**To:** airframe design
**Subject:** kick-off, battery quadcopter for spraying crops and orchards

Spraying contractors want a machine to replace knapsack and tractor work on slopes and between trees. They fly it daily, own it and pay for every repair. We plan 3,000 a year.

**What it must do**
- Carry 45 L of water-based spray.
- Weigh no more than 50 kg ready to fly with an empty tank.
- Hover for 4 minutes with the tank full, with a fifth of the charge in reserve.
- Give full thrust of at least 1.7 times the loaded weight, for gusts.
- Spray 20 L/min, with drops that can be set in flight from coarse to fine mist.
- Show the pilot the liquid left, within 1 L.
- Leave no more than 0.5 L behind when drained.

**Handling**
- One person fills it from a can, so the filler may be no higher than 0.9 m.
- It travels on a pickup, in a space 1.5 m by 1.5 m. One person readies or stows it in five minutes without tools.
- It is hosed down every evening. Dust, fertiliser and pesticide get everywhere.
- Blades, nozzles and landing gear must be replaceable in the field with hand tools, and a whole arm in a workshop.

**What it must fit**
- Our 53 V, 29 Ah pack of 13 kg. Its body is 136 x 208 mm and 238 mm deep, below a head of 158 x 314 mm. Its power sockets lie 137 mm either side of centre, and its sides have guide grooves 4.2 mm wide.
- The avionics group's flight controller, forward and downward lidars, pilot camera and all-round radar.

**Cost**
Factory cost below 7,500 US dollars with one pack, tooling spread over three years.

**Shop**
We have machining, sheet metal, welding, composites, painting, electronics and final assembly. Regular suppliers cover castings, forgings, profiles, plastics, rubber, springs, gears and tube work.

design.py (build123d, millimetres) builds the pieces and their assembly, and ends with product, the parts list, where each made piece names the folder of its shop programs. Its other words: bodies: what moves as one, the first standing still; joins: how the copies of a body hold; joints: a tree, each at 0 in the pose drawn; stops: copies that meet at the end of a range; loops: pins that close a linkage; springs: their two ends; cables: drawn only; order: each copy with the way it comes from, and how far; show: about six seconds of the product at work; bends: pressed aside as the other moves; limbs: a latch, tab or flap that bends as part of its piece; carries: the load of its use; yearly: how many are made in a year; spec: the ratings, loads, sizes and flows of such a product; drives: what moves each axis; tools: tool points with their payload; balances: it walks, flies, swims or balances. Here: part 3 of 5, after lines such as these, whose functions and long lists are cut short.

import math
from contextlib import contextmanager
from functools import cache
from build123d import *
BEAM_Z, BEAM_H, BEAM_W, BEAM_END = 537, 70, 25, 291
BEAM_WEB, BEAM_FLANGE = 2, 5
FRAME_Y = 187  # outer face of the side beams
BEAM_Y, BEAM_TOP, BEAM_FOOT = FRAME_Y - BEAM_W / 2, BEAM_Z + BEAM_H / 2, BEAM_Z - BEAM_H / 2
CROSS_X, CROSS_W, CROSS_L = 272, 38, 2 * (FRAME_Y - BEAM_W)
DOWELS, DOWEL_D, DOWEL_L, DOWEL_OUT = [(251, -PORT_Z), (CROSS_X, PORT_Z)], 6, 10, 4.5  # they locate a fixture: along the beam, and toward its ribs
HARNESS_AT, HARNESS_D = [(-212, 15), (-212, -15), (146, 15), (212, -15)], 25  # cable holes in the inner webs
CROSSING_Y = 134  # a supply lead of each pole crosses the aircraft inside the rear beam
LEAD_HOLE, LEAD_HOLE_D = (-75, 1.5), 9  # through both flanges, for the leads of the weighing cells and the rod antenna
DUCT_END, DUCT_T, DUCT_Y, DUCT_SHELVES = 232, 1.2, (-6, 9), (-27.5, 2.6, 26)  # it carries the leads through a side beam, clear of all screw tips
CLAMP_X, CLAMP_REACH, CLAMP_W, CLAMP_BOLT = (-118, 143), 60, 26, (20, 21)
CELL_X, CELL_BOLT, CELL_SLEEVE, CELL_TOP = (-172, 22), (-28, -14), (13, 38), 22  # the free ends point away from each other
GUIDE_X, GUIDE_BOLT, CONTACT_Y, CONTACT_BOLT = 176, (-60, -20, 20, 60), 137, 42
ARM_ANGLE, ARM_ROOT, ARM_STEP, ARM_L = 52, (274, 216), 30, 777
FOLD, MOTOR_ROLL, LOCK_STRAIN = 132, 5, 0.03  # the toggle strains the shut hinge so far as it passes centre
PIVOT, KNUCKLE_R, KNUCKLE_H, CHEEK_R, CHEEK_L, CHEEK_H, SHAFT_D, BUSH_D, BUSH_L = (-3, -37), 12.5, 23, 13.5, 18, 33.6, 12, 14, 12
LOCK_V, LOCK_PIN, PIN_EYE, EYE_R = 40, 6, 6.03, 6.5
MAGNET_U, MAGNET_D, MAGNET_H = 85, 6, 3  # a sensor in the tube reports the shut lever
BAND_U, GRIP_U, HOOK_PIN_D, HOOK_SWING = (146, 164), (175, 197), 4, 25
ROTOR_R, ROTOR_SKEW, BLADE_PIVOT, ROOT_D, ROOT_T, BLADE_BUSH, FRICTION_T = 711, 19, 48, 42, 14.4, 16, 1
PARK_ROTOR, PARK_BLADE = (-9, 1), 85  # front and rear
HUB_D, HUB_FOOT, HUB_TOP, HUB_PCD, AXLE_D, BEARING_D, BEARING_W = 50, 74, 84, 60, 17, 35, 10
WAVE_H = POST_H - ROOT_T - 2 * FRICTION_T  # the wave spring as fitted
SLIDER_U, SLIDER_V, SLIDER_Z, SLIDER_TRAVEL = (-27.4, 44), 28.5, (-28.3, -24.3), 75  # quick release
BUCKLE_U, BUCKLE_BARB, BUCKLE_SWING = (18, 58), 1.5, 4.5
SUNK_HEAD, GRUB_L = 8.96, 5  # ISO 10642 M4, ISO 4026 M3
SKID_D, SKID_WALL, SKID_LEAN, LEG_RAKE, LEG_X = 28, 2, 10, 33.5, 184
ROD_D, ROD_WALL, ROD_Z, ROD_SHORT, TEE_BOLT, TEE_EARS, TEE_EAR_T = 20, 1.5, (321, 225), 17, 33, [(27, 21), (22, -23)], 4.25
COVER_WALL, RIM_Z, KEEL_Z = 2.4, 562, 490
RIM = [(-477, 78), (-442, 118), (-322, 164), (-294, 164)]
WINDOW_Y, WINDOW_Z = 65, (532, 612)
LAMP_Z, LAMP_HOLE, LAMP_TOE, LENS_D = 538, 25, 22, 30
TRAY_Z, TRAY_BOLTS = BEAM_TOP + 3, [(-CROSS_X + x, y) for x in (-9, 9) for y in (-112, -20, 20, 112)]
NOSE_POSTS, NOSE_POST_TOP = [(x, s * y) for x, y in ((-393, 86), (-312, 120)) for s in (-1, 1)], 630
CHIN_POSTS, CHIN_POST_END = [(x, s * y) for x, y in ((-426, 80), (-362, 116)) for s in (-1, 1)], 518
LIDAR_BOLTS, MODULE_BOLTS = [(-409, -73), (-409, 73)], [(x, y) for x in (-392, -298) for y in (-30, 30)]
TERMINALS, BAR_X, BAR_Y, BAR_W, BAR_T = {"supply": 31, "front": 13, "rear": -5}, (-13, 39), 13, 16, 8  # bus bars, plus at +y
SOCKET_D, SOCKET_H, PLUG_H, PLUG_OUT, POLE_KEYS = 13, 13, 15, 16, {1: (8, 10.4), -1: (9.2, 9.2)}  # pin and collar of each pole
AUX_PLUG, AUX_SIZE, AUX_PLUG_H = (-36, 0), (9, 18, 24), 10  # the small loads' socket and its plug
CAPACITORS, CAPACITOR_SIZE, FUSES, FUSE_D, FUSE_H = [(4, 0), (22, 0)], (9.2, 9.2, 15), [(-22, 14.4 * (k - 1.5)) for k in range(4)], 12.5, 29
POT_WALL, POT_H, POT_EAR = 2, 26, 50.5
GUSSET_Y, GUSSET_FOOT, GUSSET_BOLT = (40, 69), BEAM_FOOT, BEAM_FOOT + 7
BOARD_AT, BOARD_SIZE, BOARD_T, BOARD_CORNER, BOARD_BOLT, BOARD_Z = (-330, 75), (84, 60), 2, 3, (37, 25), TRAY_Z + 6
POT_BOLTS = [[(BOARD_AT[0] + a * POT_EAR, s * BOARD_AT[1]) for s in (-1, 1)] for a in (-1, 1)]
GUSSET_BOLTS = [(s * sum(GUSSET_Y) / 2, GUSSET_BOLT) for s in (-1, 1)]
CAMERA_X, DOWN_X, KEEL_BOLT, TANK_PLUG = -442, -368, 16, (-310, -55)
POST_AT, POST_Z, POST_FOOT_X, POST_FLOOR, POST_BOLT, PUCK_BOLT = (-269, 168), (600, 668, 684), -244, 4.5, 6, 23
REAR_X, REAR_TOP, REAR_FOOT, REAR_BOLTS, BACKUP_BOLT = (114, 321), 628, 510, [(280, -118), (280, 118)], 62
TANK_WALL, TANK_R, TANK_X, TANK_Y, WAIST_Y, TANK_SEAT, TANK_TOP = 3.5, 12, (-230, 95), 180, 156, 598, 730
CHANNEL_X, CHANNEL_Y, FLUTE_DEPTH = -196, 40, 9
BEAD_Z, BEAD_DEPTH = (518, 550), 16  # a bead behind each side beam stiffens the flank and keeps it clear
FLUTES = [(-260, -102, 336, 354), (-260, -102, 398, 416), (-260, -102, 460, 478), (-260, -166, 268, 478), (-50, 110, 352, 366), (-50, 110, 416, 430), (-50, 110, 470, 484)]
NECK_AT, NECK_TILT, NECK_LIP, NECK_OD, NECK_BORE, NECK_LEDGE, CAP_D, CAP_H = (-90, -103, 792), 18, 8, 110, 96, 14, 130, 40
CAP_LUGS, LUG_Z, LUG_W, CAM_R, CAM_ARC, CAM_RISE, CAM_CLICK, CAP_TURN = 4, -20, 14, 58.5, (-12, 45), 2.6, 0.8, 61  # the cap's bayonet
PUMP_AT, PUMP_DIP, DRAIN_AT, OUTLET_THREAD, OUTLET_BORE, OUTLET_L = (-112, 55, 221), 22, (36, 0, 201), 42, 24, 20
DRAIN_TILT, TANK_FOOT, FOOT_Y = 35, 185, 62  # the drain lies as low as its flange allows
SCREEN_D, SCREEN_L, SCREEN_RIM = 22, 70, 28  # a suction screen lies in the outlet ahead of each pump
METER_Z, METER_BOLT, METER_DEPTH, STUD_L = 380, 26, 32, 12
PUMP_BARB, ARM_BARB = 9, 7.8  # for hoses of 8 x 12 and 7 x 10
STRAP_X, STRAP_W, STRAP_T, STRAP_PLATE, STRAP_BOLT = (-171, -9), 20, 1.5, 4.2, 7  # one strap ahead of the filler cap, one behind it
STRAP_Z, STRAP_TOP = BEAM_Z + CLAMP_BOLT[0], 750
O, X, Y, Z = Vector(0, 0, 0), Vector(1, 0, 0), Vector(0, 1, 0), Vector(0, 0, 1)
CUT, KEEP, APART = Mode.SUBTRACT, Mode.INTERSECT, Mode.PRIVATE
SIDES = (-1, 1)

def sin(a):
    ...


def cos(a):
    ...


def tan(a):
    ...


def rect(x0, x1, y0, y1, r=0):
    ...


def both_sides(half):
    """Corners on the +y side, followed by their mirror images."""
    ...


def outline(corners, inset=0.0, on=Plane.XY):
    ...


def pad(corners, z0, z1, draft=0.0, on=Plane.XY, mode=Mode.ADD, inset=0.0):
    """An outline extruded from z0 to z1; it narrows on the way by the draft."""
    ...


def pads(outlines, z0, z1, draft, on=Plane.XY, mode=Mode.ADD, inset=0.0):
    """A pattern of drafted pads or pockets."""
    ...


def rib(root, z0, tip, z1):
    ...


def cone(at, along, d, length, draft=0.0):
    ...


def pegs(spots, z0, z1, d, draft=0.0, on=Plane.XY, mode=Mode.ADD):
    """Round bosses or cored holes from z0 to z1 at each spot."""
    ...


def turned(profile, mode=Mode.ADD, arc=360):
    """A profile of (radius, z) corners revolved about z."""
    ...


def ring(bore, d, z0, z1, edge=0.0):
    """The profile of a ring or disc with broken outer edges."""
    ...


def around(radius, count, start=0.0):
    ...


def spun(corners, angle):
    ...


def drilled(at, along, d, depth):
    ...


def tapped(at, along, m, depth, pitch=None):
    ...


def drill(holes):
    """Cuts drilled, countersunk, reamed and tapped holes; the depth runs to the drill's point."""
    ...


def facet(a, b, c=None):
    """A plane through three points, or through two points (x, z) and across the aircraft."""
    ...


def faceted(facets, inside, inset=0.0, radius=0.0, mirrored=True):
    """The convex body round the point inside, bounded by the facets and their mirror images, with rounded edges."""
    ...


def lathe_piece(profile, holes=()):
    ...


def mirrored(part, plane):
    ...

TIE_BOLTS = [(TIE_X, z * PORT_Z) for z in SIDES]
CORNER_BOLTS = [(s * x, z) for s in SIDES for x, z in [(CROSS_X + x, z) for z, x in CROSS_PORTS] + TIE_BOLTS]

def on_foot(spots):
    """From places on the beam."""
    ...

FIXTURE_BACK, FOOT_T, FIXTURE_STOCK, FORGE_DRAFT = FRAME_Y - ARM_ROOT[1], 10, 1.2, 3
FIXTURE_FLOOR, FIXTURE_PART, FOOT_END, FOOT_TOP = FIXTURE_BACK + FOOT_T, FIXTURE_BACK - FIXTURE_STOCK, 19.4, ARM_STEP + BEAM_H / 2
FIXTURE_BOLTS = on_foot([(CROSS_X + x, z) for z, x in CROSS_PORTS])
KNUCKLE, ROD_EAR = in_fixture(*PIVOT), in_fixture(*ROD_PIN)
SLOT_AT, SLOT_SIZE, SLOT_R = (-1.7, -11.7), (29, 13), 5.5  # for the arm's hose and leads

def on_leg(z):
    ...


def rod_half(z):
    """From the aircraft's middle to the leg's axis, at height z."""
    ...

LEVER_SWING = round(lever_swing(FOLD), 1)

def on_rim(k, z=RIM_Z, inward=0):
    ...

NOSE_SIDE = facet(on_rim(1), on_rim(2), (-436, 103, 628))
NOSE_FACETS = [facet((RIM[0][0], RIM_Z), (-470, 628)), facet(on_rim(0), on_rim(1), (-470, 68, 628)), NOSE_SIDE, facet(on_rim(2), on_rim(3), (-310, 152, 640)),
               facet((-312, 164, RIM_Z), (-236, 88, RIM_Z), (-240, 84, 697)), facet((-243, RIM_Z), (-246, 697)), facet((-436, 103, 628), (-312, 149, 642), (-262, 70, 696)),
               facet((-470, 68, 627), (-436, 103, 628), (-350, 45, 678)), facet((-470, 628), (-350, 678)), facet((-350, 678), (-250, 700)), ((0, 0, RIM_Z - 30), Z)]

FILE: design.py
LAMP_FACET = facet(on_rim(0), on_rim(1), on_rim(1, 516, 2))
CHIN_FACETS = [facet((RIM[0][0], RIM_Z), (-475, 510)), LAMP_FACET, facet(on_rim(1), on_rim(2), on_rim(2, 524, 3)), facet(on_rim(2), on_rim(3), on_rim(3, 500, 2)),
               facet((RIM[3][0], RIM_Z), (RIM[3][0] - 2, KEEL_Z)), facet((-475, 508), (-462, KEEL_Z)), facet((-440, 116, 518), (-352, 150, 524), (-400, 60, KEEL_Z)),
               facet((-475, 70, 510), (-440, 116, 516), (-450, 56, KEEL_Z)), ((0, 0, KEEL_Z), Z), ((0, 0, RIM_Z + 30), Z)]
VENT_FACET = facet((-362, 526), (-312, 484))
JOWL_FACETS = [VENT_FACET, facet((-360, 146, 530), (-322, 160, 530), (-322, 158, 484)), facet((-322, 160, 530), (-296, 160, 530), (-296, 159, 484)), facet((-360, 84, 520), (-296, 84, 520), (-296, 96, 484)),
               facet((RIM[3][0] - 2, 530), (RIM[3][0] - 3.5, 484)), ((0, 0, 484), Z), ((0, 0, 532), Z)]


@cache
def nose_body(inset=0.0):
    with BuildPart() as nose:
        add(faceted(NOSE_FACETS, (-350, 0, 600), inset, 9))
        split(bisect_by=Plane.XY.offset(RIM_Z), keep=Keep.TOP)
    return nose.part


def roof(x, y):
    """Height of the nose cover's inner face over a point."""
    return min((p - Vector(x, abs(y), 0)).dot(n) / n.Z - COVER_WALL / abs(n.Z) for p, n in NOSE_FACETS[6:10])


def make_nose_cover():
    with BuildPart() as cover:
        add(nose_body())
        add(nose_body(COVER_WALL), mode=CUT)
        for p in NOSE_POSTS:
            with BuildPart(mode=APART) as boss:
                pegs([p], NOSE_POST_TOP, roof(*p) + 6, 6.8, -0.5)
                add(nose_body(COVER_WALL / 2), mode=KEEP)
                pegs([p], NOSE_POST_TOP, roof(*p) - 1, 2.8, 0.5, mode=CUT)
            add(boss.part)
        pad([(-WINDOW_Y - 8, RIM_Z - 1), (-WINDOW_Y, WINDOW_Z[1], 9), (WINDOW_Y, WINDOW_Z[1], 9), (WINDOW_Y + 8, RIM_Z - 1)], -490, -455, on=Plane.YZ, mode=CUT)
        pad([(-304, RIM_Z - 1), (-302, 606, 5), (-220, 606), (-220, RIM_Z - 1)], -180, 180, on=Plane.XZ, mode=CUT)  # over the beam and the harness
    return cover.part


@cache
def chin_body(inset=0.0):
    with BuildPart() as chin:
        add(faceted(CHIN_FACETS, (-380, 0, 540), inset, 5))
        jowl = faceted(JOWL_FACETS, (-315, 125, 515), inset, 4, False)
        add([jowl, jowl.mirror(Plane.XZ)])
        split(bisect_by=Plane.XY.offset(RIM_Z), keep=Keep.BOTTOM)
    return chin.part


def lamp_seats():
    point, normal = LAMP_FACET
    normal *= math.copysign(1, normal.Y)
    middle = Vector((RIM[0][0] + RIM[1][0]) / 2, (RIM[0][1] + RIM[1][1]) / 2, LAMP_Z)
    middle -= normal * (middle - point).dot(normal)
    return [(Vector(middle.X, s * middle.Y, middle.Z), Vector(normal.X, s * normal.Y, normal.Z)) for s in SIDES]


CHIN_HOLES = [drilled(p, -n, LAMP_HOLE, 12) for p, n in lamp_seats()]
KEEL_BOLTS = [(x, s * KEEL_BOLT) for x in (CAMERA_X, DOWN_X) for s in SIDES]


def chin_wells():
    return [cone((*p, CHIN_POST_END - COVER_WALL), -Z, 8, 32, -1) for p in CHIN_POSTS]


@cache
def chin_moulding():
    with BuildPart() as bosses:
        pegs(CHIN_POSTS, CHIN_POST_END, KEEL_Z, 12, -1)
        add(chin_body(COVER_WALL / 2), mode=KEEP)
    with BuildPart() as chin:
        add(chin_body())
        add(chin_body(COVER_WALL), mode=CUT)
        add(bosses.part)
        add(chin_wells(), mode=CUT)
        pegs(CHIN_POSTS, CHIN_POST_END - COVER_WALL, CHIN_POST_END, 3.8, mode=CUT)
        pad([(-WINDOW_Y - 8, RIM_Z + 1), (-WINDOW_Y, WINDOW_Z[0], 8), (WINDOW_Y, WINDOW_Z[0], 8), (WINDOW_Y + 8, RIM_Z + 1)], -490, -465, on=Plane.YZ, mode=CUT)
        pads([rect(-339, -318, s * y - 3, s * y + 3, 2.5) for s in SIDES for y in (104, 117, 130, 143)], 516, 484, -1, mode=CUT)
        pegs(KEEL_BOLTS, KEEL_Z, KEEL_Z + COVER_WALL, 3.4, mode=CUT)
        pegs([(CAMERA_X, 0), (DOWN_X, 0), TANK_PLUG], KEEL_Z, KEEL_Z + COVER_WALL, 14, mode=CUT)  # for plugs
        pads([rect(-302, -290, s * (GUSSET_Y[0] - 2), s * (GUSSET_Y[1] + 2)) for s in SIDES], GUSSET_FOOT - 1, RIM_Z + 1, -1, mode=CUT)  # for the gussets
    return chin.part


def make_chin_cover():
    with BuildPart() as chin:
        add(chin_moulding())
        drill(CHIN_HOLES)
    return chin.part


def cheek_plane(side):
    """On the nose cover's flank, x aft along its rim."""
    normal, way = NOSE_SIDE[1] * math.copysign(1, NOSE_SIDE[1].Y), Vector(on_rim(2)) - on_rim(1)
    return Plane((RIM[1][0], side * RIM[1][1], RIM_Z), x_dir=(way.X, side * way.Y, 0), z_dir=(normal.X, side * normal.Y, normal.Z))


@cache
def make_left_cheek():
    pod = [(88, 0.5, 1), (126, 0.5, 1), (126, 46, 2), (106, 46, 4)]
    with BuildPart() as cheek:
        pad([(42, 0.5, 1), (126, 0.5, 1), (126, 50, 2), (66, 50, 5)], 0, 1.8, 3)
        pad(pod, 0, 11, 25, inset=0.5)
        pad(pod, 0, 9.2, 25, mode=CUT, inset=2.5)
    return cheek.part


def make_right_cheek():
    return mirrored(make_left_cheek(), Plane.XZ)


BOARD_HOLES = [(a * BOARD_BOLT[0], b * BOARD_BOLT[1]) for a in SIDES for b in SIDES]
BEAM_FACE = -CROSS_X - CROSS_W / 2
GUSSET_HOLES = [drilled((BEAM_FACE, y, z), -X, 4.5, 6) for y, z in GUSSET_BOLTS]


@cache
def tray_moulding():
    """Four gussets reach down the front beam's face and are screwed to it, so that the nose rings well above the rotors' speed."""
    face = BEAM_FACE
    with BuildPart() as tray:
        pad(both_sides([(-256, 120, 4), (-296, 120, 3), (-300, 136, 3), (-348, 136, 8), (-438, 94, 5), (-438, 66, 2), (-403, 66, 3)]), BEAM_TOP, TRAY_Z, 1)
        for s in SIDES:
            for y, reach in zip(GUSSET_Y, (-398, -432)):
                add(rib(rect(reach, face - 1, s * y - 1.5, s * y + 1.5), BEAM_TOP, rect(face - 16, face - 1, s * y - 0.88, s * y + 0.88), GUSSET_FOOT))
            add(rib(*[a for t, side, z in ((3.6, 1.5, BEAM_TOP), (2.95, 0.88, GUSSET_FOOT)) for a in (rect(face - t, face, s * (GUSSET_Y[0] - side), s * (GUSSET_Y[1] + side)), z)]))
        for y in (-108, 108):
            loft([outline(rect(x0, x1, y - t, y + t), on=Plane.XY.offset(z)) for z, x0, x1, t in ((BEAM_TOP, -398, face - 0.1, 1.5), (RIM_Z + 2, -380, face - 0.2, 1.4))], ruled=True)
        pegs(NOSE_POSTS, BEAM_TOP, NOSE_POST_TOP, 15, 1)
        pegs(CHIN_POSTS, BEAM_TOP, CHIN_POST_END + 14, 12, 1)
        pegs(CHIN_POSTS, CHIN_POST_END + 14, CHIN_POST_END, 7.6, 1)
        pegs(POT_BOLTS[0], BEAM_TOP, BEAM_TOP - 10, 7.6, 1)
        pegs(MODULE_BOLTS + LIDAR_BOLTS, BEAM_TOP, BEAM_TOP - 6, 6.5, 1)
        pegs(NOSE_POSTS, BEAM_TOP - 9, NOSE_POST_TOP - 2.5, 10.8, 1, mode=CUT)
        pegs(NOSE_POSTS, NOSE_POST_TOP - 2.5, NOSE_POST_TOP, 3.8, mode=CUT)
        pegs(CHIN_POSTS, TRAY_Z, CHIN_POST_END + 16, 7.6, 1, mode=CUT)
        pegs(CHIN_POSTS, CHIN_POST_END, CHIN_POST_END + 13.5, 2.8, 0.5, mode=CUT)
        pegs(POT_BOLTS[0], TRAY_Z, BEAM_TOP - 8.5, 2.8, 0.5, mode=CUT)
        pegs(MODULE_BOLTS + LIDAR_BOLTS, TRAY_Z, BEAM_TOP - 4.5, 2.3, 0.5, mode=CUT)
        pegs(TRAY_BOLTS + POT_BOLTS[1], BEAM_TOP, TRAY_Z, 4.5, mode=CUT)
        pegs([(-386, s * 55) for s in SIDES], BEAM_TOP, TRAY_Z, 21, mode=CUT)
    return tray.part


def make_front_bracket():
    with BuildPart() as tray:
        add(tray_moulding())
        drill(GUSSET_HOLES)
    return tray.part


# A loop clamp stands under a screw of the front bracket, and holds a front arm's leads short of the hinge.
LOOP_BOLTS, LOOP_REACH, LOOP_W, LOOP_Z, LOOP_T = [TRAY_BOLTS[0], TRAY_BOLTS[3]], 10, 27, (8, 21), 1.5


def make_loop_clamp():
    (z0, z1), eye = LOOP_Z, Plane.XZ.offset(-LOOP_REACH)
    with BuildPart() as clamp:
        pad(rect(-LOOP_W / 2 - LOOP_T, LOOP_W / 2 + LOOP_T, z0 - LOOP_T, z1 + LOOP_T, 6), -4, 4, on=eye)
        pad(rect(-4.5, 4.5, 0, z0), -3, 3, on=eye)
        pad(rect(-LOOP_W / 2, LOOP_W / 2, z0, z1, 4.5), -4, 4, on=eye, mode=CUT)
        pad(rect(-4.5, 4.5, -4.5, LOOP_REACH), 0, LOOP_T)
        pegs([(0, 0)], 0, LOOP_T, 4.5, mode=CUT)
    return clamp.part


def make_distribution_board():
    with BuildPart() as board:
        with BuildSketch():
            RectangleRounded(*BOARD_SIZE, BOARD_CORNER)
            with Locations(*BOARD_HOLES):
                Circle(1.6, mode=CUT)
        extrude(amount=BOARD_T)
    return board.part


# A power module is a board with two bus bars, potted in a tray; the main current stays in the bars. Its parts stand about the board's underside.
# All plugs and the caps of the four fuse holders stand clear above the resin.
POT_FLOOR, BAR_TOP = TRAY_Z - BOARD_Z, BOARD_T + BAR_T
POT_ROOM = rect(-BOARD_SIZE[0] / 2 - 1, BOARD_SIZE[0] / 2 + 1, -BOARD_SIZE[1] / 2 - 1, BOARD_SIZE[1] / 2 + 1, BOARD_CORNER + 1)
BAR_HOLES = [tapped((x, 0, BAR_T), -Z, 6, BAR_T + 2) for x in TERMINALS.values()]
SOCKETS = [(x, s * BAR_Y) for x in TERMINALS.values() for s in SIDES]
AUX_PLAN = rect(*[c + s * size / 2 for c, size in zip(AUX_PLUG, AUX_SIZE) for s in SIDES], 2)


def make_bus_bar():
    with BuildPart() as bar:
        pad(rect(*BAR_X, -BAR_W / 2, BAR_W / 2), 0, BAR_T)
        drill(BAR_HOLES)
    return bar.part


def board_posts(mode=Mode.ADD):
    pegs(BOARD_HOLES, POT_FLOOR + POT_WALL, 0, 5, 1, mode=mode)
    pegs(BOARD_HOLES, 0, BOARD_T + 1, 3, 2, mode=mode)


def make_board_tray():
    with BuildPart() as tray:
        pad(POT_ROOM, POT_FLOOR, POT_FLOOR + POT_H, 0.5, inset=-POT_WALL - 0.5)
        pad(rect(-POT_EAR - 5, POT_EAR + 5, -5, 5, 4.5), POT_FLOOR, POT_FLOOR + 3, 1)
        pad(POT_ROOM, POT_FLOOR + POT_WALL, POT_FLOOR + POT_H, -0.5, mode=CUT)
        board_posts()
        pegs([(s * POT_EAR, 0) for s in SIDES], POT_FLOOR, POT_FLOOR + 3, 4.3, mode=CUT)
    return tray.part


def make_potting():
    with BuildPart() as resin:
        pad(POT_ROOM, POT_FLOOR + POT_WALL, POT_FLOOR + POT_H - 1, -0.5)
        add(make_distribution_board(), mode=CUT)
        board_posts(CUT)
        pegs(BOARD_HOLES, 0, BOARD_T, 3.2, mode=CUT)
        for s in SIDES:
            pad(rect(*BAR_X, s * BAR_Y - BAR_W / 2, s * BAR_Y + BAR_W / 2), BOARD_T, BAR_TOP, mode=CUT)
        pegs(SOCKETS, BAR_TOP, POT_H, SOCKET_D, mode=CUT)
        pad(AUX_PLAN, BOARD_T, POT_H, mode=CUT)
        pegs(FUSES, BOARD_T, POT_H, FUSE_D, mode=CUT)
        long, wide, high = CAPACITOR_SIZE
        for x, y in CAPACITORS:
            pad(rect(x - long / 2, x + long / 2, y - wide / 2, y + wide / 2), -1.3, BOARD_T + high, mode=CUT)
    return resin.part


def plug_key(pole, mode):
    """Pin and collar are round, so that a plug fits its own pole only and swivels on it, however the socket has screwed home."""
    pin, collar = POLE_KEYS[pole]
    pegs([(0, 0)], SOCKET_H, SOCKET_H + 10, pin, mode=mode)
    pegs([(0, 0)], SOCKET_H, SOCKET_H + 4, collar, mode=mode)


def make_power_socket(pole):
    with BuildPart() as socket:
        turned([(0, 1 - BAR_T), (3, 1 - BAR_T), (3, 0), (SOCKET_D / 2, 0), (SOCKET_D / 2, SOCKET_H - 3.5), (0, SOCKET_H - 3.5)])
        pad(around(6 / cos(30), 6), SOCKET_H - 3.5, SOCKET_H)
        plug_key(pole, Mode.ADD)
    return socket.part


PLUG_EXIT = (PLUG_OUT, 0, SOCKET_H + PLUG_H / 2 + 1)


def make_power_plug(pole):
    with BuildPart() as plug:
        turned(ring(0, SOCKET_D - 0.4, SOCKET_H, SOCKET_H + PLUG_H, 0.6))
        add(cone(PLUG_EXIT, -X, 11, PLUG_OUT))
        plug_key(pole, CUT)
    return plug.part


AUX_MOUTH, AUX_END, AUX_BARB = BOARD_T + AUX_SIZE[2], AUX_PLUG[1] + AUX_SIZE[1] / 2, 0.6
AUX_LATCH = Plane.YZ.offset(AUX_PLUG[0])


def make_load_socket():
    with BuildPart() as socket:
        pad(AUX_PLAN, BOARD_T, AUX_MOUTH)
        pad([(AUX_END - 1, AUX_MOUTH - 3), (AUX_END + AUX_BARB + 0.1, AUX_MOUTH - 3), (AUX_END, AUX_MOUTH - 0.5), (AUX_END - 1, AUX_MOUTH - 0.5)], -2, 2, on=AUX_LATCH)
        pad(AUX_PLAN, AUX_MOUTH, AUX_MOUTH - 9, mode=CUT, inset=1.2)
    return socket.part


def make_load_plug():
    y, z, top = AUX_END + AUX_BARB + 0.2, AUX_MOUTH - 3.05, AUX_MOUTH + AUX_PLUG_H
    with BuildPart() as plug:
        pad(AUX_PLAN, AUX_MOUTH, top)
        pad(AUX_PLAN, AUX_MOUTH, AUX_MOUTH - 8, inset=1.25)
        pad([(AUX_END - 1, top), (y + 1, top), (y + 1, z - 2), (y, z - 2), (AUX_END + 0.1, z), (y, z), (y, top - 1.5), (AUX_END - 1, top - 1.5)], -2, 2, on=AUX_LATCH)
    return plug.part


def make_fuse_holder():
    r = FUSE_D / 2
    with BuildPart() as holder:
        turned([(0, 0), (r, 0), (r, FUSE_H - 5), (r - 1, FUSE_H - 5), (r - 1, FUSE_H), (0, FUSE_H)])
        pad(rect(-r, r, -0.6, 0.6), FUSE_H, FUSE_H - 1.5, mode=CUT)
    return holder.part


TANK_PLUG_END = -42


def make_tank_socket():
    return lathe_piece([(0, COVER_WALL + 5), (6.2, COVER_WALL + 5), (7.4, COVER_WALL), (6.95, COVER_WALL), (6.95, 0), (9, 0), (9, -3), (6.5, -3), (6.5, -16), (0, -16)])


def make_tank_plug():
    return lathe_piece([(0, -16), (8.5, -16, 1), (8.5, -28, 1), (6, -30), (4.5, TANK_PLUG_END), (0, TANK_PLUG_END)])


MODULE_X, MODULE_TOP = (MODULE_BOLTS[0][0] + MODULE_BOLTS[-1][0]) / 2, 40
FAN_THREADS = [tapped((MODULE_X + a * 16, b * 16, MODULE_TOP), -Z, 3, 8) for a, b in ((-1, -1), (1, 1))]


def make_flight_module():
    with BuildPart() as module:
        pad(rect(MODULE_X - 53, MODULE_X + 53, -37, 37, 5), 0, 3)
        pad(rect(MODULE_X - 42, MODULE_X + 42, -37, 37, 4), 3, MODULE_TOP)
        with Locations((MODULE_X, 0, MODULE_TOP)), GridLocations(0, 8, 1, 8):
            Box(90, 3, 16, mode=CUT)
        pegs(MODULE_BOLTS, 0, 3, 3.4, mode=CUT)
        drill(FAN_THREADS)
    return module.part


def make_cooling_fan():
    with BuildPart() as fan:
        pad(rect(-20, 20, -20, 20, 3), 0, 10)
        turned(ring(18, 38, 0, 10), mode=CUT)
        with Locations((0, 0, 5)), PolarLocations(14, 7), Locations(Rot(35, 0, 0)):
            Box(12, 10, 1)
        pegs(around(16 * math.sqrt(2), 4, 45), 0, 10, 3.4, mode=CUT)
    return fan.part


def make_forward_lidar():
    low, high = WINDOW_Z
    with BuildPart() as lidar:
        pad(rect(1 - WINDOW_Y, WINDOW_Y - 1, low + 1.5, high - 1.5, 9), -405, -469, on=Plane.YZ)
        pad([(-468, low + 6), (-485, low + 8, 3), (-478, high - 4, 3), (-468, high - 3)], -52, 52, on=Plane.XZ)
        pad(rect(-415, -405, -79, 79, 3), TRAY_Z, TRAY_Z + 3)
        pegs(LIDAR_BOLTS, TRAY_Z, TRAY_Z + 3, 3.4, mode=CUT)
    return lidar.part


LENS = Plane((2.5, 0, 7.6), x_dir=Y, z_dir=(sin(LAMP_TOE), 0, cos(LAMP_TOE)))


def make_headlight():
    """A pod on the cover's slanting corner, which turns its lens forward."""
    with BuildPart() as pod:
        pad([(*p, 5) for p in around(18.4, 8, 22.5)], 0, -20, -7, on=LENS)
        split(bisect_by=Plane.XY, keep=Keep.TOP)
        pegs([(0, 0)], 0, -7, LAMP_HOLE - 0.1)
        pegs([(0, 0)], 0, -1.5, LENS_D + 0.1, on=LENS, mode=CUT)
    return pod.part


def make_headlight_lens():
    with BuildPart() as lens:
        add(LENS * lathe_piece([(0, 2), (LENS_D / 2 - 3, 1.7, 8), (LENS_D / 2, 0.4), (LENS_D / 2, -1.5), (0, -1.5)]))
    return lens.part


KEEL_THREADS = [tapped((0, s * KEEL_BOLT, 0), -Z, 3, 7) for s in SIDES]
DOWN_H = 66
DOWN_THREADS = [tapped((0, s * 26, -DOWN_H), Z, 3, 7) for s in SIDES]


def make_pilot_camera():
    with BuildPart() as camera:
        pad(rect(-17, 17, -30, 30, 5), 0, -8)
        pad([(-17, -8), (16, -8), (16, -54, 14), (-17, -54, 14)], -17, 17, on=Plane.XZ)
        pad([(-12, -8), (12, -8), (10, -48, 9), (-10, -48, 9)], -26, 26, on=Plane.XZ)
        pegs([(0, -33)], -16, -19, 18, on=Plane.YZ)
        drill(KEEL_THREADS)
    return camera.part


def make_downward_lidar():
    with BuildPart() as lidar:
        pad(rect(-17, 17, -33, 33, 5), 0, -DOWN_H)
        pad(rect(-11, 11, -17, 17, 4), -DOWN_H, -DOWN_H - 2)
        drill(KEEL_THREADS + DOWN_THREADS)
    return lidar.part


LIDAR_FACETS = [facet((-54, 0), (-52, -44)), facet((-52, -46), (-20, -DOWN_H - 2)), facet((20, -DOWN_H - 2), (46, -44)), facet((46, -44), (48, 0)),
                facet((0, 55, 0), (10, 55, 0), (0, 50, -70)), ((0, 0, -DOWN_H - 2), Z), ((0, 0, 20), Z)]


def make_lidar_cover():
    with BuildPart() as cover:
        add(faceted(LIDAR_FACETS, (0, 0, -20), 0, 4))
        add(faceted(LIDAR_FACETS, (0, 0, -20), 2, 4), mode=CUT)
        split(bisect_by=Plane.XY, keep=Keep.BOTTOM)
        pad(rect(-11.5, 11.5, -17.5, 17.5, 4), -DOWN_H, -DOWN_H - 2, mode=CUT)
        pegs([h["at"] for h in DOWN_THREADS], -DOWN_H, -DOWN_H - 2, 3.4, mode=CUT)
    return cover.part


# An antenna post stands about the antenna's axis, with +y outboard.
POST_PLAN = [(-31, -8, 3), (-11, -28, 3), (31, -28, 6), (31, 28, 8), (-31, 28, 8)]
POST_FOOT = (POST_FOOT_X - POST_AT[0], BEAM_Y - POST_AT[1])
POST_SCREWS = [(POST_FOOT[0], POST_FOOT[1] + s * POST_BOLT) for s in SIDES]
PUCK_BOLTS = [(s * PUCK_BOLT, 22) for s in SIDES]


@cache
def make_right_post():
    floor, step, top = POST_Z
    waist, foot = [*POST_PLAN[:3], (31, 17, 2.8), (-31, 17, 8)], rect(POST_FOOT[0] - 8, POST_FOOT[0] + 5.8, POST_FOOT[1] - 12, POST_FOOT[1] + 10.4, 3)
    with BuildPart() as post:
        pad(POST_PLAN, top, step, 1, inset=-2.6)
        pad(waist, step, floor, 0.7, inset=-2)
        pad(foot, floor, BEAM_TOP, 0.5, inset=-1)
        pad(POST_PLAN, top, step + 2.2, 1, mode=CUT, inset=-0.4)
        pad(waist, step + 2.2, floor + 2.2, 0.7, mode=CUT, inset=0.2)
        pad(foot, floor + 2.2, BEAM_TOP + POST_FLOOR, 0.5, mode=CUT, inset=1)
        pegs(PUCK_BOLTS, step + 1, top, 6.6, 1)
        pegs(PUCK_BOLTS, top, step + 3, 2.3, 0.5, mode=CUT)
        pegs(POST_SCREWS, BEAM_TOP, BEAM_TOP + POST_FLOOR, 3.4, mode=CUT)
        pegs([(-6, -14)], floor, floor + 2.2, 12, mode=CUT)  # for the lead
    return post.part


def make_left_post():
    return mirrored(make_right_post(), Plane.XZ)


def make_satellite_antenna():
    with BuildPart() as antenna:
        pad([(-33, -30, 12), (33, -30, 9), (33, 30, 12), (-33, 30, 9)], 0, 11, 5)
        turned([(0, 11), (25.5, 11), (23, 55, 3), (0, 55)])
        pegs(both_sides(PUCK_BOLTS), 0, 11, 3.4, mode=CUT)
        pegs(both_sides(PUCK_BOLTS), 4, 12, 6.4, mode=CUT)
    return antenna.part


# ---------------------------------------------------------------- rear cover
REAR_FACETS = [((0, 0, REAR_TOP), Z), facet((0, 168, REAR_TOP), (10, 168, REAR_TOP), (0, 192, 594)), facet((0, 192, 594), (10, 192, 594), (0, 197, REAR_FOOT)), facet((270, REAR_TOP), (317, 592)),
               facet((317, 592), (REAR_X[1], REAR_FOOT)), facet((300, 192, 592), (317, 168, 592), (REAR_X[1], 170, REAR_FOOT)), facet((REAR_X[0] + 1, REAR_TOP), (REAR_X[0] - 3, REAR_FOOT)), ((0, 0, REAR_FOOT - 30), Z)]


@cache
def rear_body(inset=0.0):
    with BuildPart() as body:
        add(faceted(REAR_FACETS, (200, 0, 560), inset, 7))
        split(bisect_by=Plane.XY.offset(REAR_FOOT), keep=Keep.TOP)
    return body.part


def rear_wells():
    return [cone((*p, BEAM_TOP + 3), Z, 9, 60, -1) for p in REAR_BOLTS]


def make_rear_cover():
    with BuildPart() as bosses:
        pegs(REAR_BOLTS, BEAM_TOP, REAR_TOP, 13.4, -1)
        add(rear_body(COVER_WALL / 2), mode=KEEP)
    with BuildPart() as cover:
        add(rear_body())
        add(rear_body(COVER_WALL), mode=CUT)
        add(bosses.part)
        add(rear_wells(), mode=CUT)
        pegs(REAR_BOLTS, BEAM_TOP, BEAM_TOP + 3, 4.5, mode=CUT)
        pad(rect(60, GUIDE_X + 84, -159, 159, 18), REAR_TOP + 1, REAR_FOOT - 1, -1, mode=CUT)
        pad([(100, REAR_FOOT - 1), (100, 580), (173, 580, 4), (175, REAR_FOOT - 1)], -200, 200, on=Plane.XZ, mode=CUT)
        for s in SIDES:
            pad(rect(226, 330, s * 190 - 22, s * 190 + 22), 579, REAR_FOOT - 1, -1.5, mode=CUT)
    return cover.part


# ---------------------------------------------------------------- tank, drawn in the aircraft's axes
NECK = Plane(NECK_AT, x_dir=X, z_dir=(0, -sin(NECK_TILT), cos(NECK_TILT)))
NECK_FOOT = -CAP_H - 4
PUMP_WAY, DRAIN_WAY = Vector(-cos(PUMP_DIP), 0, -sin(PUMP_DIP)), Vector(sin(DRAIN_TILT), 0, -cos(DRAIN_TILT))
OUTLETS = [Plane((PUMP_AT[0], s * PUMP_AT[1], PUMP_AT[2]), x_dir=Y.cross(PUMP_WAY), z_dir=PUMP_WAY) for s in SIDES] + [Plane(DRAIN_AT, x_dir=Y, z_dir=DRAIN_WAY)]
TANK_HOLES = [drilled(p.origin, -p.z_dir, OUTLET_BORE, 12) for p in OUTLETS]
SHOULDER = [((TANK_X[0], 0, 0), X), ((TANK_X[1], 0, 0), X), ((0, TANK_Y, 0), Y), ((0, 0, TANK_SEAT), Z), ((0, 0, TANK_TOP), Z), facet((76, TANK_Y, 0), (TANK_X[1], 150, 0), (76, TANK_Y, 10))]
# A lug under each shoulder drops between the sleeves of the weighing cells
LUGS = [((CELL_X[0] - CELL_SLEEVE[0] + 0.5, 0, TANK_SEAT), (cos(20), 0, sin(20))), ((CELL_X[1] + CELL_SLEEVE[0] - 0.5, 0, TANK_SEAT), (cos(20), 0, -sin(20))), ((0, 170, TANK_SEAT), (0, cos(20), -sin(20))),
        facet((0, WAIST_Y, TANK_SEAT - 12), (10, WAIST_Y, TANK_SEAT - 12), (0, 170, TANK_SEAT - 6)), ((0, 0, TANK_SEAT - 20), Z), ((0, 0, TANK_SEAT + 10), Z)]
# A tighter edge under the shoulder widens its seat on the sleeves
LEDGE = [((TANK_X[0] + TANK_R + 2, 0, 0), X), ((CELL_X[1] + CELL_SLEEVE[1] + 6, 0, 0), X), ((0, TANK_Y - 0.5, 0), Y), ((0, 0, TANK_SEAT), Z), ((0, 0, TANK_SEAT + 24), Z)]
RIDGE = [facet((-222, 712), (-196, 742)), ((0, 0, 742), Z), facet((-80, 742), (30, 716)), facet((0, 45, 742), (10, 45, 742), (0, 85, 716)), ((0, 0, 690), Z), ((-222, 0, 0), X), ((40, 0, 0), X), ((0, 100, 0), Y)]
WAIST = [((TANK_X[0] + 2, 0, 0), X), ((TANK_X[1] - 2, 0, 0), X), ((0, WAIST_Y, 0), Y), ((0, 0, 640), Z), facet((-228, 104, 0), (-190, WAIST_Y, 0), (-228, 104, 10)), facet((32, WAIST_Y, 0), (74, 112, 0), (32, WAIST_Y, 10)),
         facet((-228, 304), (-132, 254)), facet((-190, WAIST_Y, 308), (-228, 104, 304), (-160, WAIST_Y, 250)), facet((32, WAIST_Y, 340), (74, 112, 340), (-10, WAIST_Y, 248)),
         facet((93, 300), (36, 232)), facet((0, WAIST_Y, 246), (10, WAIST_Y, 246), (0, 90, 208)), ((0, 0, 200), Z)]
FLARE = [((TANK_X[0] + 3, 0, 0), X), ((TANK_X[1] - 3, 0, 0), X), ((0, 0, TANK_SEAT + 12), Z), ((0, 0, TANK_SEAT - 30), Z)]
FLARE += [(Vector(p.X, p.Y, TANK_SEAT - 4), n * math.copysign(1, n.Y) - Z) for p, n in [(Y * WAIST_Y, Y), *WAIST[4:6]]]
SUMP = [(OUTLETS[1].origin, PUMP_WAY), (DRAIN_AT, DRAIN_WAY), ((0, 0, TANK_FOOT), Z), facet((0, FOOT_Y, TANK_FOOT), (10, FOOT_Y, TANK_FOOT), (0, 92, 205)), ((0, 0, 300), Z), ((66, 0, 0), X), facet((0, 92, 214), (10, 92, 214), (0, 111, 254)), facet((66, 36, 0), (8, 94, 0), (66, 36, 10))]


@cache
def tank_body(inset=0.0):
    with BuildPart() as tank:
        add(faceted(WAIST, (-80, 0, 400), inset, TANK_R))
        for (x0, x1, z0, z1), depth in [*[(f, FLUTE_DEPTH) for f in FLUTES], ((*TANK_X, *BEAD_Z), BEAD_DEPTH)]:
            floor = WAIST_Y - depth
            slopes = [((x0, floor, 0), (-1, -1, 0)), ((x1, floor, 0), (1, -1, 0)), ((0, floor, z0), (0, -1, -1)), ((0, floor, z1), (0, -1, 1))]
            flute = faceted(slopes + [((0, floor, 0), Y), ((0, WAIST_Y + 5, 0), Y)], ((x0 + x1) / 2, WAIST_Y, (z0 + z1) / 2), -inset, 0, False)
            add([flute, flute.mirror(Plane.XZ)], mode=CUT)
        add(faceted([((CHANNEL_X, 0, 0), X), ((CHANNEL_X, CHANNEL_Y, 0), (1, 1, 0)), ((CHANNEL_X, 0, 540), (1, 0, 1)), ((-260, 0, 0), X), ((0, 0, 200), Z)], (-230, 0, 400), -inset), mode=CUT)
        for facets, inside in ((SHOULDER, (-80, 0, 660)), (FLARE, (-80, 0, TANK_SEAT)), (RIDGE, (-100, 0, 715)), (SUMP, (-50, 0, 250))):
            add(faceted(facets, inside, inset, TANK_R if facets is SHOULDER else 8))
        add(faceted(LUGS, (-50, 0, TANK_SEAT), inset, 4))
        add(faceted(LEDGE, (-50, 0, TANK_SEAT + 10), inset, 4))
        r, flare = CAP_D / 2, 51
        neck = [(-inset, NECK_FOOT), (r, NECK_FOOT, 8), (r + flare * tan(38), NECK_FOOT - flare), (r + flare * tan(38) - 8, -120), (-inset, -120)]
        add(NECK * Solid.revolve(outline(neck, inset, Plane.XZ), 360, Axis.Z))
    return tank.part


def make_tank():
    with BuildPart() as tank:
        add(tank_body())
        add(tank_body(TANK_WALL), mode=CUT)
        pegs([(0, 0)], NECK_FOOT, NECK_FOOT - 2 * TANK_WALL, NECK_BORE, on=NECK, mode=CUT)
        drill(TANK_HOLES)
    return tank.part


# Neck, outlets and studs are spun onto the tank instead of being moulded with it
def make_filler_neck():
    """Each cam has a ramp that draws the cap down, a click, and a stop."""
    r, bore, (stop, mouth), half = NECK_OD / 2, NECK_BORE / 2, CAM_ARC, LUG_W / 2
    radial = lambda angle: Plane(O, x_dir=(-sin(angle), cos(angle), 0), z_dir=(cos(angle), sin(angle), 0))
    with BuildPart() as cam:
        revolve(outline(rect(r - 1, CAM_R, LUG_Z, LUG_Z + 6), on=Plane.XZ).rotate(Axis.Z, stop), Axis.Z, mouth - stop)
        pad([(-15, LUG_Z), (18, LUG_Z + CAM_RISE), (18, LUG_Z - 1), (-15, LUG_Z - 1)], r - 8, CAM_R + 1, on=radial(mouth - 16), mode=CUT)
        pegs([(half + 1.5, LUG_Z + 1.5 - CAM_CLICK)], r - 2, CAM_R - 0.2, 3, on=radial(0))
        pad(rect(-half - 4, -half - 0.4, LUG_Z - 5, LUG_Z + 1), r - 3, CAM_R - 1.5, on=radial(0))
    with BuildPart() as neck:
        turned([(bore, NECK_FOOT), (r + 4, NECK_FOOT), (r + 4, NECK_FOOT + 3), (r, NECK_FOOT + 3), (r, -NECK_LIP - 3.5), (r - 3.5, -NECK_LIP), (bore, -NECK_LIP),
                (bore, -NECK_LEDGE), (bore - 3, -NECK_LEDGE), (bore, -NECK_LEDGE - 5)])
        with PolarLocations(0, CAP_LUGS):
            add(cam.part)
    return neck.part


CAP_TOP, CAP_ROOM, GASKET_D = 3, CAM_R + 0.5, (90, 107)  # the gasket is stretched over a spigot in the cap
LUG_PLANS = [spun(rect(NECK_OD / 2 + 0.5, CAP_ROOM + 1.5, -LUG_W / 2, LUG_W / 2), 360 * k / CAP_LUGS) for k in range(CAP_LUGS)]


def cap_windows():
    """The mould reaches the back of each lug through the cap's top, outside the gasket."""
    with BuildPart() as windows:
        pads([spun(rect(NECK_OD / 2 + 0.4, CAP_ROOM + 0.3, -LUG_W / 2 - 0.1, LUG_W / 2 + 0.1), 360 * k / CAP_LUGS) for k in range(CAP_LUGS)], LUG_Z, 0, -0.7)
    return windows.part


def make_tank_cap():
    r, skirt, spigot = CAP_D / 2, CAP_ROOM + 3, GASKET_D[0] / 2
    with BuildPart() as cap:
        turned([(6, 0), (skirt, 0, 1.5), (skirt + 0.6, -CAP_H), (CAP_ROOM + 0.5, -CAP_H), (CAP_ROOM, -CAP_TOP, 1), (spigot + 0.1, -CAP_TOP), (spigot, -NECK_LIP - 2), (spigot - 1.8, -NECK_LIP - 2), (spigot - 2, -CAP_TOP), (6, -CAP_TOP)])
        add([rib(spun(rect(skirt - 1, r + 1, -1.5, 1.5), 30 * k + 15), -CAP_H, spun(rect(skirt - 1, r - 1, -1.1, 1.1), 30 * k + 15), -3) for k in range(12)])
        pads([spun(rect(38, 53, -1, 1), 30 * k + 15) for k in range(12)], 0, 1.5, 5)
        turned(ring(2 * skirt - 2, CAP_D + 3, -CAP_H, 2.5 - CAP_H))
        pads(LUG_PLANS, LUG_Z, LUG_Z - 3, 1)
        add(cap_windows(), mode=CUT)
    return cap.part


def make_cap_gasket():
    """Drawn at its free thickness: the neck's lip sinks 2 into it."""
    return lathe_piece(ring(*GASKET_D, -NECK_LIP - 2, -CAP_TOP))


def make_strainer():
    r, z = NECK_BORE / 2 - 3, -NECK_LEDGE
    with BuildPart() as strainer:
        turned([(r + 2.5, z + 1), (r + 2.5, z), (r - 0.5, z), (r - 8, -95), (0, -95), (0, -94), (r - 9, -94), (r - 1.5, z + 1)])
        with Locations((0, 0, -55)), PolarLocations(r - 5, 30):
            Box(14, 2, 70, mode=CUT)
    return strainer.part


def make_relief_valve():
    return lathe_piece([(2, 3), (10, 3, 1.5), (10, 0), (6, 0), (6, -3), (6.5, -3), (5.4, -7), (5.4, -10), (2, -10)])

OUTLET_PROFILE = [(OUTLET_BORE / 2, 0), (24, 0), (24, 3), (OUTLET_THREAD / 2 - 1.5, 3), (OUTLET_THREAD / 2 - 1.5, 7), (OUTLET_THREAD / 2, 7), (OUTLET_THREAD / 2, OUTLET_L - 1.2), (OUTLET_THREAD / 2 - 1.2, OUTLET_L),
                  (SCREEN_RIM / 2 + 0.2, OUTLET_L), (SCREEN_RIM / 2 + 0.2, OUTLET_L - 1), (OUTLET_BORE / 2, OUTLET_L - 1)]


def make_tank_outlet():
    return lathe_piece(OUTLET_PROFILE)


def make_suction_screen():
    """Its rim lies under the pump's gasket, and it draws out with the pump off. The gauze over its windows is left undrawn"""
    r, end = SCREEN_D / 2, OUTLET_L - SCREEN_L
    with BuildPart() as screen:
        turned([(r - 1, OUTLET_L), (SCREEN_RIM / 2, OUTLET_L), (SCREEN_RIM / 2, OUTLET_L - 1), (r, OUTLET_L - 1), (r, end + 1), (r - 1, end), (0, end), (0, end + 1.5), (r - 1, end + 1.5)])
        with Locations((0, 0, OUTLET_L - SCREEN_L / 2)), PolarLocations(r, 4):
            Box(10, 13, SCREEN_L - 10, mode=CUT)
    return screen.part


def make_meter_stud():
    return lathe_piece([(0, 0), (13.5, 0), (13.5, 2.5), (8, 2.5, 1), (8, STUD_L, 0.5), (0, STUD_L)], [drilled((0, 0, STUD_L), -Z, 2.6, STUD_L - 1)])


def make_outlet_gasket():
    return lathe_piece(ring(OUTLET_BORE + 1, OUTLET_THREAD - 3, OUTLET_L, OUTLET_L + 1.6))


def fluted_nut(bore, top):
    with BuildPart() as nut:
        turned([(OUTLET_THREAD / 2, 7), (27, 7), (27, top, 2), (bore / 2, top), (bore / 2, top - 3), (OUTLET_THREAD / 2, top - 3)])
        pegs(around(27, 10), 7, top - 2, 8)
    return nut.part


def make_union_nut():
    return fluted_nut(34, OUTLET_L + 8)


def make_drain_cap():
    return fluted_nut(0, OUTLET_L + 4.6)


PUMP_L, PUMP_PORT, PUMP_SEAMS = 130, (44, 0, 48), (76, 96, 124)


def make_pump():
    face = OUTLET_L + 1.6
    with BuildPart() as pump:
        turned([(10, face), (20, face), (20, OUTLET_L + 5), (16.8, OUTLET_L + 5), (16.8, 31), (27, 33), (28, 56), (30, 56), (30, 66), (27, 66), (26, PUMP_L - 4), (23, PUMP_L), (8, PUMP_L), (8, PUMP_L - 2), (0, PUMP_L - 2),
                (0, 100), (4.05, 100), (4.05, 54), (23, 54), (23, 39), (10, 39)])
        pegs(around(29, 4, 45), 50, 74, 8)
        for z in PUMP_SEAMS:
            turned(ring(51, 56, z, z + 0.8), mode=CUT)
        with Locations((0, 0, PUMP_SEAMS[1] - 5)), PolarLocations(27, 24):  # cooling slots
            Box(4, 2, 7, mode=CUT)
        with Locations((0, 0, PUMP_L)), PolarLocations(16.5, 16):
            Box(10, 1.6, 4, mode=CUT)
        add([cone((23, 0, PUMP_PORT[2]), X, 13, 9), cone((23, 0, PUMP_PORT[2]), X, PUMP_BARB, PUMP_PORT[0] - 23)])
        add(cone((20, 0, PUMP_PORT[2]), X, 7, PUMP_PORT[0] - 20), mode=CUT)
    return pump.part


def make_impeller():
    with BuildPart() as impeller:
        turned([(0, 42), (4, 44), (4, 51), (21.5, 51), (21.5, 53.9), (4, 53.9), (4, 99.9), (0, 99.9)])
        with Locations((0, 0, 46)), PolarLocations(14, 6), Locations(Rot(0, 0, 25)):
            Box(14, 1.6, 11)
    return impeller.part


# The flow meter has z forward from its studs and y up.
METER_PORTS, METER_L = [(s * 13, 14) for s in SIDES], 84


def make_flow_meter():
    with BuildPart() as meter:
        pad(rect(-31, 31, -26, 26, 6), 0, 4)
        pad([(-17, -27, 3), (17, -27, 3), (32, -14, 3), (32, -7), (17, -7), (17, 7), (32, 7), (32, 27, 4), (-32, 27, 4), (-32, 7), (-17, 7), (-17, -7), (-32, -7), (-32, -14, 3)], 4, 28)
        pad([(-17, -26), (17, -26), (17, 26), (-17, 26)], 28, METER_DEPTH, 20)
        pads([rect(x - 0.6, x + 0.6, -26, 26) for x in (-8, 8)], METER_DEPTH, METER_DEPTH - 0.8, 0, mode=CUT)  # grooves and screw heads of its lid
        pegs([(s * x, y) for s in SIDES for x, y in ((26, 21), (24, -13))], 28, 29.6, 5.5, 15)
        pegs(METER_PORTS, -METER_L / 2, METER_L / 2 - 12, 17, on=Plane.XZ)
        pegs(METER_PORTS, 0, METER_L / 2, PUMP_BARB, on=Plane.XZ)
        pegs(METER_PORTS, -METER_L / 2, METER_L / 2, 7, on=Plane.XZ, mode=CUT)
        pegs([(s * METER_BOLT, 0) for s in SIDES], 0, 4, 3.8, mode=CUT)
    return meter.part


def make_tank_strap():
    """It runs slack over the tank, so that the weighing cells stay free; its end plates are screwed to the side beams."""
    arch = lambda low: [(-FRAME_Y, low), (FRAME_Y, low), (FRAME_Y, STRAP_TOP - 19, 14), (80, STRAP_TOP, 30), (-80, STRAP_TOP, 30), (-FRAME_Y, STRAP_TOP - 19, 14)]
    half, face = STRAP_W / 2, FRAME_Y + STRAP_PLATE
    with BuildPart() as strap:
        pad(arch(STRAP_Z), -half, half, on=Plane.YZ, inset=-STRAP_T)
        pad(arch(STRAP_Z - 10), -half - 1, half + 1, on=Plane.YZ, mode=CUT)
        for s in SIDES:
            pad(rect(s * FRAME_Y, s * face, STRAP_Z - 9, STRAP_Z + 9), -half - 2, half + 2, on=Plane.YZ)
        pad(rect(10, 60, STRAP_TOP - 1, STRAP_TOP + 7, 3), -half - 3, half + 3, on=Plane.YZ)  # buckle
        pegs([(s * STRAP_BOLT, STRAP_Z) for s in SIDES], -face - 1, face + 1, 4.5, on=Plane.XZ, mode=CUT)
    return strap.part


TEE_TIPS = ((0, 0, 33), (20, 0, 14))


def make_hose_tee():
    with BuildPart() as tee:
        turned([(8.5, -8), (10.5, -8), (10.5, 3), (6, 5), (6, 21), (ARM_BARB / 2, 21), (ARM_BARB / 2, TEE_TIPS[0][2]), (3, TEE_TIPS[0][2]), (3, 0), (8.5, 0)])
        add(cone(TEE_TIPS[1], -X, ARM_BARB, TEE_TIPS[1][0] - 4))
        add(cone(TEE_TIPS[1], -X, 5.8, TEE_TIPS[1][0]), mode=CUT)
    return tee.part


# ---------------------------------------------------------------- standard parts
CAP_HEADS = {3: (5.5, 2.5), 4: (7, 3), 5: (8.5, 4), 6: (10, 5)}  # ISO 4762: head, key
BUTTON_HEADS = {3: (5.7, 1.65, 2), 5: (9.5, 2.75, 3), 8: (14, 4.4, 5)}  # ISO 7380: head, height, key
WASHER_T = 1.6  # ISO 7093 M6
PAN_HEADS = {2.9: (5.5, 2.4), 3.5: (7, 2.6)}
LOCKNUTS = {4: (7, 3.2, 5), 5: (8, 4.7, 6.3), 6: (10, 5.2, 7)}  # ISO 10511: flats, hexagon's height, height


def socket(key, top, depth):
    pad(around(key / 2 / cos(30), 6), top, top - depth, mode=CUT)


def make_cap_screw(d, length):
    head, key = CAP_HEADS[d]
    with BuildPart() as screw:
        turned([(0, -length), (0.39 * d, -length), (d / 2, 0.12 * d - length), (d / 2, 0), (head / 2, 0), (head / 2, 0.9 * d), (0.45 * head, d), (0, d)])
        socket(key, d, 0.55 * d)
    return screw.part


def make_button_screw(d, length):
    head, high, key = BUTTON_HEADS[d]
    with BuildPart() as screw:
        turned([(0, -length), (0.39 * d, -length), (d / 2, 0.12 * d - length), (d / 2, 0), (head / 2, 0), (head / 2, 0.15 * high), (0.42 * head, 0.55 * high), (0.24 * head, high), (0, high)])
        socket(key, high, 0.6 * high)
    return screw.part


def make_sunk_screw(d, length):
    with BuildPart() as screw:
        turned([(0, -length), (0.39 * d, -length), (d / 2, 0.12 * d - length), (d / 2, (d - SUNK_HEAD) / 2), (SUNK_HEAD / 2, 0), (0, 0)])
        socket(2.5, 0, 1.8)
    return screw.part


def make_tapping_screw(d, length):
    head, high = PAN_HEADS[d]
    with BuildPart() as screw:
        turned([(0, -length), (0.1 * d, -length), (d / 2, 0.8 * d - length), (d / 2, 0), (head / 2, 0), (head / 2, 0.55 * high), (0.33 * head, high), (0, high)])
        with Locations((0, 0, high)), PolarLocations(0, 2, angular_range=180):
            Box(0.5 * head, 0.7, high, mode=CUT)
    return screw.part


def make_set_screw(d, length):
    with BuildPart() as screw:
        turned([(0, -length), (0.38 * d, -length), (d / 2, 0.12 * d - length), (d / 2, 0), (0, 0)])
        socket(d / 2, 0, 0.39 * length)
    return screw.part


def make_locknut(d):
    flats, hexagon, high = LOCKNUTS[d]
    with BuildPart() as nut:
        pad(around(flats / 2 / cos(30), 6), 0, hexagon)
        pegs([(0, 0)], hexagon, high, 0.94 * flats, 20)
        pegs([(0, 0)], 0, high, d, mode=CUT)
    return nut.part


def make_washer():
    return lathe_piece(ring(6.4, 18, 0, WASHER_T))


def make_wave_washer():
    return lathe_piece(ring(BLADE_BUSH + 1, 30, 0, WAVE_H + 0.04))


def make_magnet():
    return lathe_piece(ring(0, MAGNET_D, 0, MAGNET_H, 0.15))


def make_dowel(d, length):
    return lathe_piece(ring(0, d, 0, length, 0.5))


def make_clevis_pin(half):
    """Its head bears at z = half; its groove takes a DIN 6799 4 circlip."""
    r, groove = LOCK_PIN / 2 - 0.01, -half - 0.1
    return lathe_piece([(0, half + 1.6), (4.1, half + 1.6), (4.5, half + 1.2), (4.5, half), (r, half), (r, groove), (2, groove), (2, groove - 0.8), (r, groove - 0.8), (r, groove - 1.8), (r - 0.6, groove - 2.4), (0, groove - 2.4)])


def make_circlip(groove, d, t):
    with BuildPart() as clip:
        turned(ring(groove, d, 0, t))
        pad([(0, -0.41 * groove), (0.57 * d, -0.62 * groove), (0.57 * d, 0.62 * groove), (0, 0.41 * groove)], 0, t, mode=CUT)
    return clip.part


def make_bearing_inner():
    return lathe_piece(ring(AXLE_D, 22.8, 0, BEARING_W))


def make_bearing_outer():
    return lathe_piece(ring(23, BEARING_D, 0, BEARING_W, 0.3))


# ---------------------------------------------------------------- places, joins and order of assembly
PLACES, BODIES, JOINS, JOINTS, STOPS, LOOPS, SPRINGS, DRIVES, CABLES, BENDS, LIMBS = {}, {"frame": []}, [], [], [], [], [], [], [], [], []
STEPS = [[]]
WORLD = Plane.XY
CORNERS = {"front right": (-1, 1), "front left": (-1, -1), "rear left": (1, -1), "rear right": (1, 1)}


def way_in(frame, way):
    return frame.from_local_coords(tuple(way)) - frame.origin


def at(frame, point=O, z=Z, x=None):
    """A frame within a frame."""
    x = x or (X if abs(Vector(z).normalized().X) < 0.01 else Y.cross(Vector(z)) if abs(Vector(z).normalized().Y) < 0.99 else X)
    return Plane(frame.from_local_coords(tuple(point)), x_dir=way_in(frame, x), z_dir=way_in(frame, z))


def place(piece, frame, body="frame"):
    PLACES.setdefault(piece, []).append(frame.location)
    BODIES.setdefault(body, []).append(f"{piece}-{len(PLACES[piece])}")
    return BODIES[body][-1]


def way_out(way, travel, then):
    return {"path": [tuple(way * travel), tuple(then)]} if then else {"from": tuple(way), "travel": travel}


def step(names, way=None, travel=40, then=None):
    STEPS[-1].append({"put": names} | (way_out(way, travel, then) if STEPS[-1] else {}))
    return names


def put(piece, frame, way=Z, travel=40, body="frame"):
    return step([place(piece, frame, body)], way_in(frame, way), travel)[0]


def screws(piece, frame, points, way=Z, body="frame", then=None):
    """Screws, nuts or pins whose heads face the same way."""
    length = float(piece.partition("x")[2] or 12) if piece[-1].isdigit() else 16
    return step([place(piece, at(frame, p, way), body) for p in points], way_in(frame, way), length + 2, then)


def level(spots, z):
    return [(*p[:2], z) for p in spots]


def join(a, b, how):
    JOINS.append([a, b, how])


def locked(names, into):
    """Thread locker on screws that turn, are shaken, or hold a setting."""
    for name in names:
        join(name, into, "glue")
    return names


@contextmanager
def aside(name, way, travel=60, then=None, **more):
    """What is put together on the bench first."""
    STEPS.append([])
    yield
    steps = STEPS.pop()
    STEPS[-1] += [{"group": name, "steps": steps}, {"put": [f"@{name}"]} | way_out(way, travel, then) | more]


def joint(name, on, frame, point=O, axis=Z, **more):
    JOINTS.append({"name": name, "type": "hinge", "on": on, "moves": name, "at": tuple(frame.from_local_coords(tuple(point))), "axis": tuple(way_in(frame, axis))} | more)


def hinge_frame(sx, sy):
    return Plane((sx * ARM_ROOT[0], sy * ARM_ROOT[1], BEAM_Z - sx * ARM_STEP), x_dir=(sx * cos(ARM_ANGLE), sy * sin(ARM_ANGLE), 0), z_dir=Z * -sx * sy)


def fixture_frame(sx, sy):
    return Plane(hinge_frame(sx, sy).origin, x_dir=X * sx, z_dir=Y * sy)


def motor_frame(sx, sy):
    root = hinge_frame(sx, sy)
    return Plane(root.origin + root.x_dir * ARM_L, x_dir=root.x_dir, z_dir=Z * cos(MOTOR_ROLL) - root.y_dir * sin(MOTOR_ROLL))


def rotor_frame(sx, sy):
    frame = motor_frame(sx, sy)
    turn = -ROTOR_SKEW * sx * sy - math.degrees(math.atan2(frame.x_dir.Y, frame.x_dir.X))
    return at(frame, x=(cos(turn), sin(turn), 0))


def clamp_frame(sx, sy):
    return Plane((CLAMP_X[sx > 0], sy * FRAME_Y, BEAM_Z), x_dir=Y * sy, z_dir=X * sx * sy)


def parked(corner):
    """The rotor turned across its arm, both blades laid back along it, and the safety hook pressed."""
    sx, sy = CORNERS[corner]
    return {f"{corner} rotor": sx * sy * PARK_ROTOR[sx > 0], f"{corner} hook": HOOK_SWING} | {f"{corner} blade {letter}": -s * sy * PARK_BLADE for s, letter in zip(SIDES, "AB")}


def before_folding(corner):
    """Front arms fold first. To pass the rear arms their nozzles slide off, which uncouples them, and they go back on before those arms fold."""
    front = corner.replace("rear", "front")
    if front == corner:
        return parked(corner) | {f"{front} buckle": BUCKLE_SWING, f"{front} nozzle": SLIDER_TRAVEL}
    return parked(corner) | parked(front) | {f"{front} lever": LEVER_SWING}


def build_side_beam(piece, sy):
    with aside(piece.lower(), Y * sy, 40):
        beam = put(piece, at(WORLD, (0, sy * BEAM_Y, BEAM_Z)))
        join(put("Cable duct", at(WORLD, (0, sy * BEAM_Y, BEAM_Z), x=X * -sy), X, BEAM_END + DUCT_END + 5), beam, "glue")
        for s in SIDES:
            put("Small grommet", at(WORLD, (LEAD_HOLE[0], sy * (BEAM_Y - LEAD_HOLE[1]), BEAM_Z + s * BEAM_H / 2), Z * s), travel=8)
        for part, spots, y, travel in (("Crush sleeve", CORNER_BOLTS, FRAME_Y - BEAM_FLANGE, 22), ("Grommet", HARNESS_AT, FRAME_Y - BEAM_W, 5)):
            step([place(part, at(WORLD, (x, sy * y, BEAM_Z + z), Y * -sy)) for x, z in spots], Y * -sy, travel)


def build_frame():
    put("Front beam", at(WORLD, (-CROSS_X, 0, BEAM_Z)))
    build_side_beam("Left beam", -1)
    put("Rear beam", at(WORLD, (CROSS_X, 0, BEAM_Z)), Y)
    step([place("Grommet", at(WORLD, (CROSS_X - CROSS_W / 2, s * CROSSING_Y, BEAM_Z), -X)) for s in SIDES], -X, 5)
    build_side_beam("Right beam", 1)
    for corner, (sx, sy) in CORNERS.items():
        frame = fixture_frame(sx, sy)
        with aside(f"{corner} fixture", frame.z_dir, 20):
            fixture = put("Left fixture" if sy < 0 else "Right fixture", frame)
            for s in SIDES:
                join(put("Hinge bush", at(frame, (KNUCKLE[0], s * KNUCKLE_H, KNUCKLE[1]), Y * s), travel=15), fixture, "press")
            join(put("Slot grommet", at(frame, (SLOT_AT[0], -sy * SLOT_AT[1], 0)), -Z, 8), fixture, "snap")
            for x, y in on_foot(DOWELS):
                join(put("Dowel 6x10", at(frame, (x, -sy * y, FIXTURE_BACK - DOWEL_OUT)), -Z, DOWEL_L), fixture, "press")
        locked(screws("Screw M6x55", frame, [(x, -sy * y, FIXTURE_FLOOR) for x, y in FIXTURE_BOLTS]), "Front beam-1" if sx < 0 else "Rear beam-1")
        locked(screws("Screw M6x35", frame, [(x, -sy * y, FIXTURE_BACK - BEAM_W) for x, y in on_foot(TIE_BOLTS)], -Z), fixture)


def leg_frame(sx, sy):
    up = Vector(0, -sy * sin(SKID_LEAN), cos(SKID_LEAN))
    return Plane((sx * LEG_X, sy * BEAM_Y, BEAM_FOOT), x_dir=X * sx * cos(LEG_RAKE) + up * sin(LEG_RAKE), z_dir=X * -sx * sin(LEG_RAKE) + up * cos(LEG_RAKE))


def tee_frame(sx, sy):
    z, leg = ROD_Z[sx > 0], leg_frame(sx, sy).z_dir
    across = (Y * -sy).cross(leg)
    return Plane((sx * on_leg(z)[0], sy * rod_half(z), z), x_dir=leg.cross(across), z_dir=across)
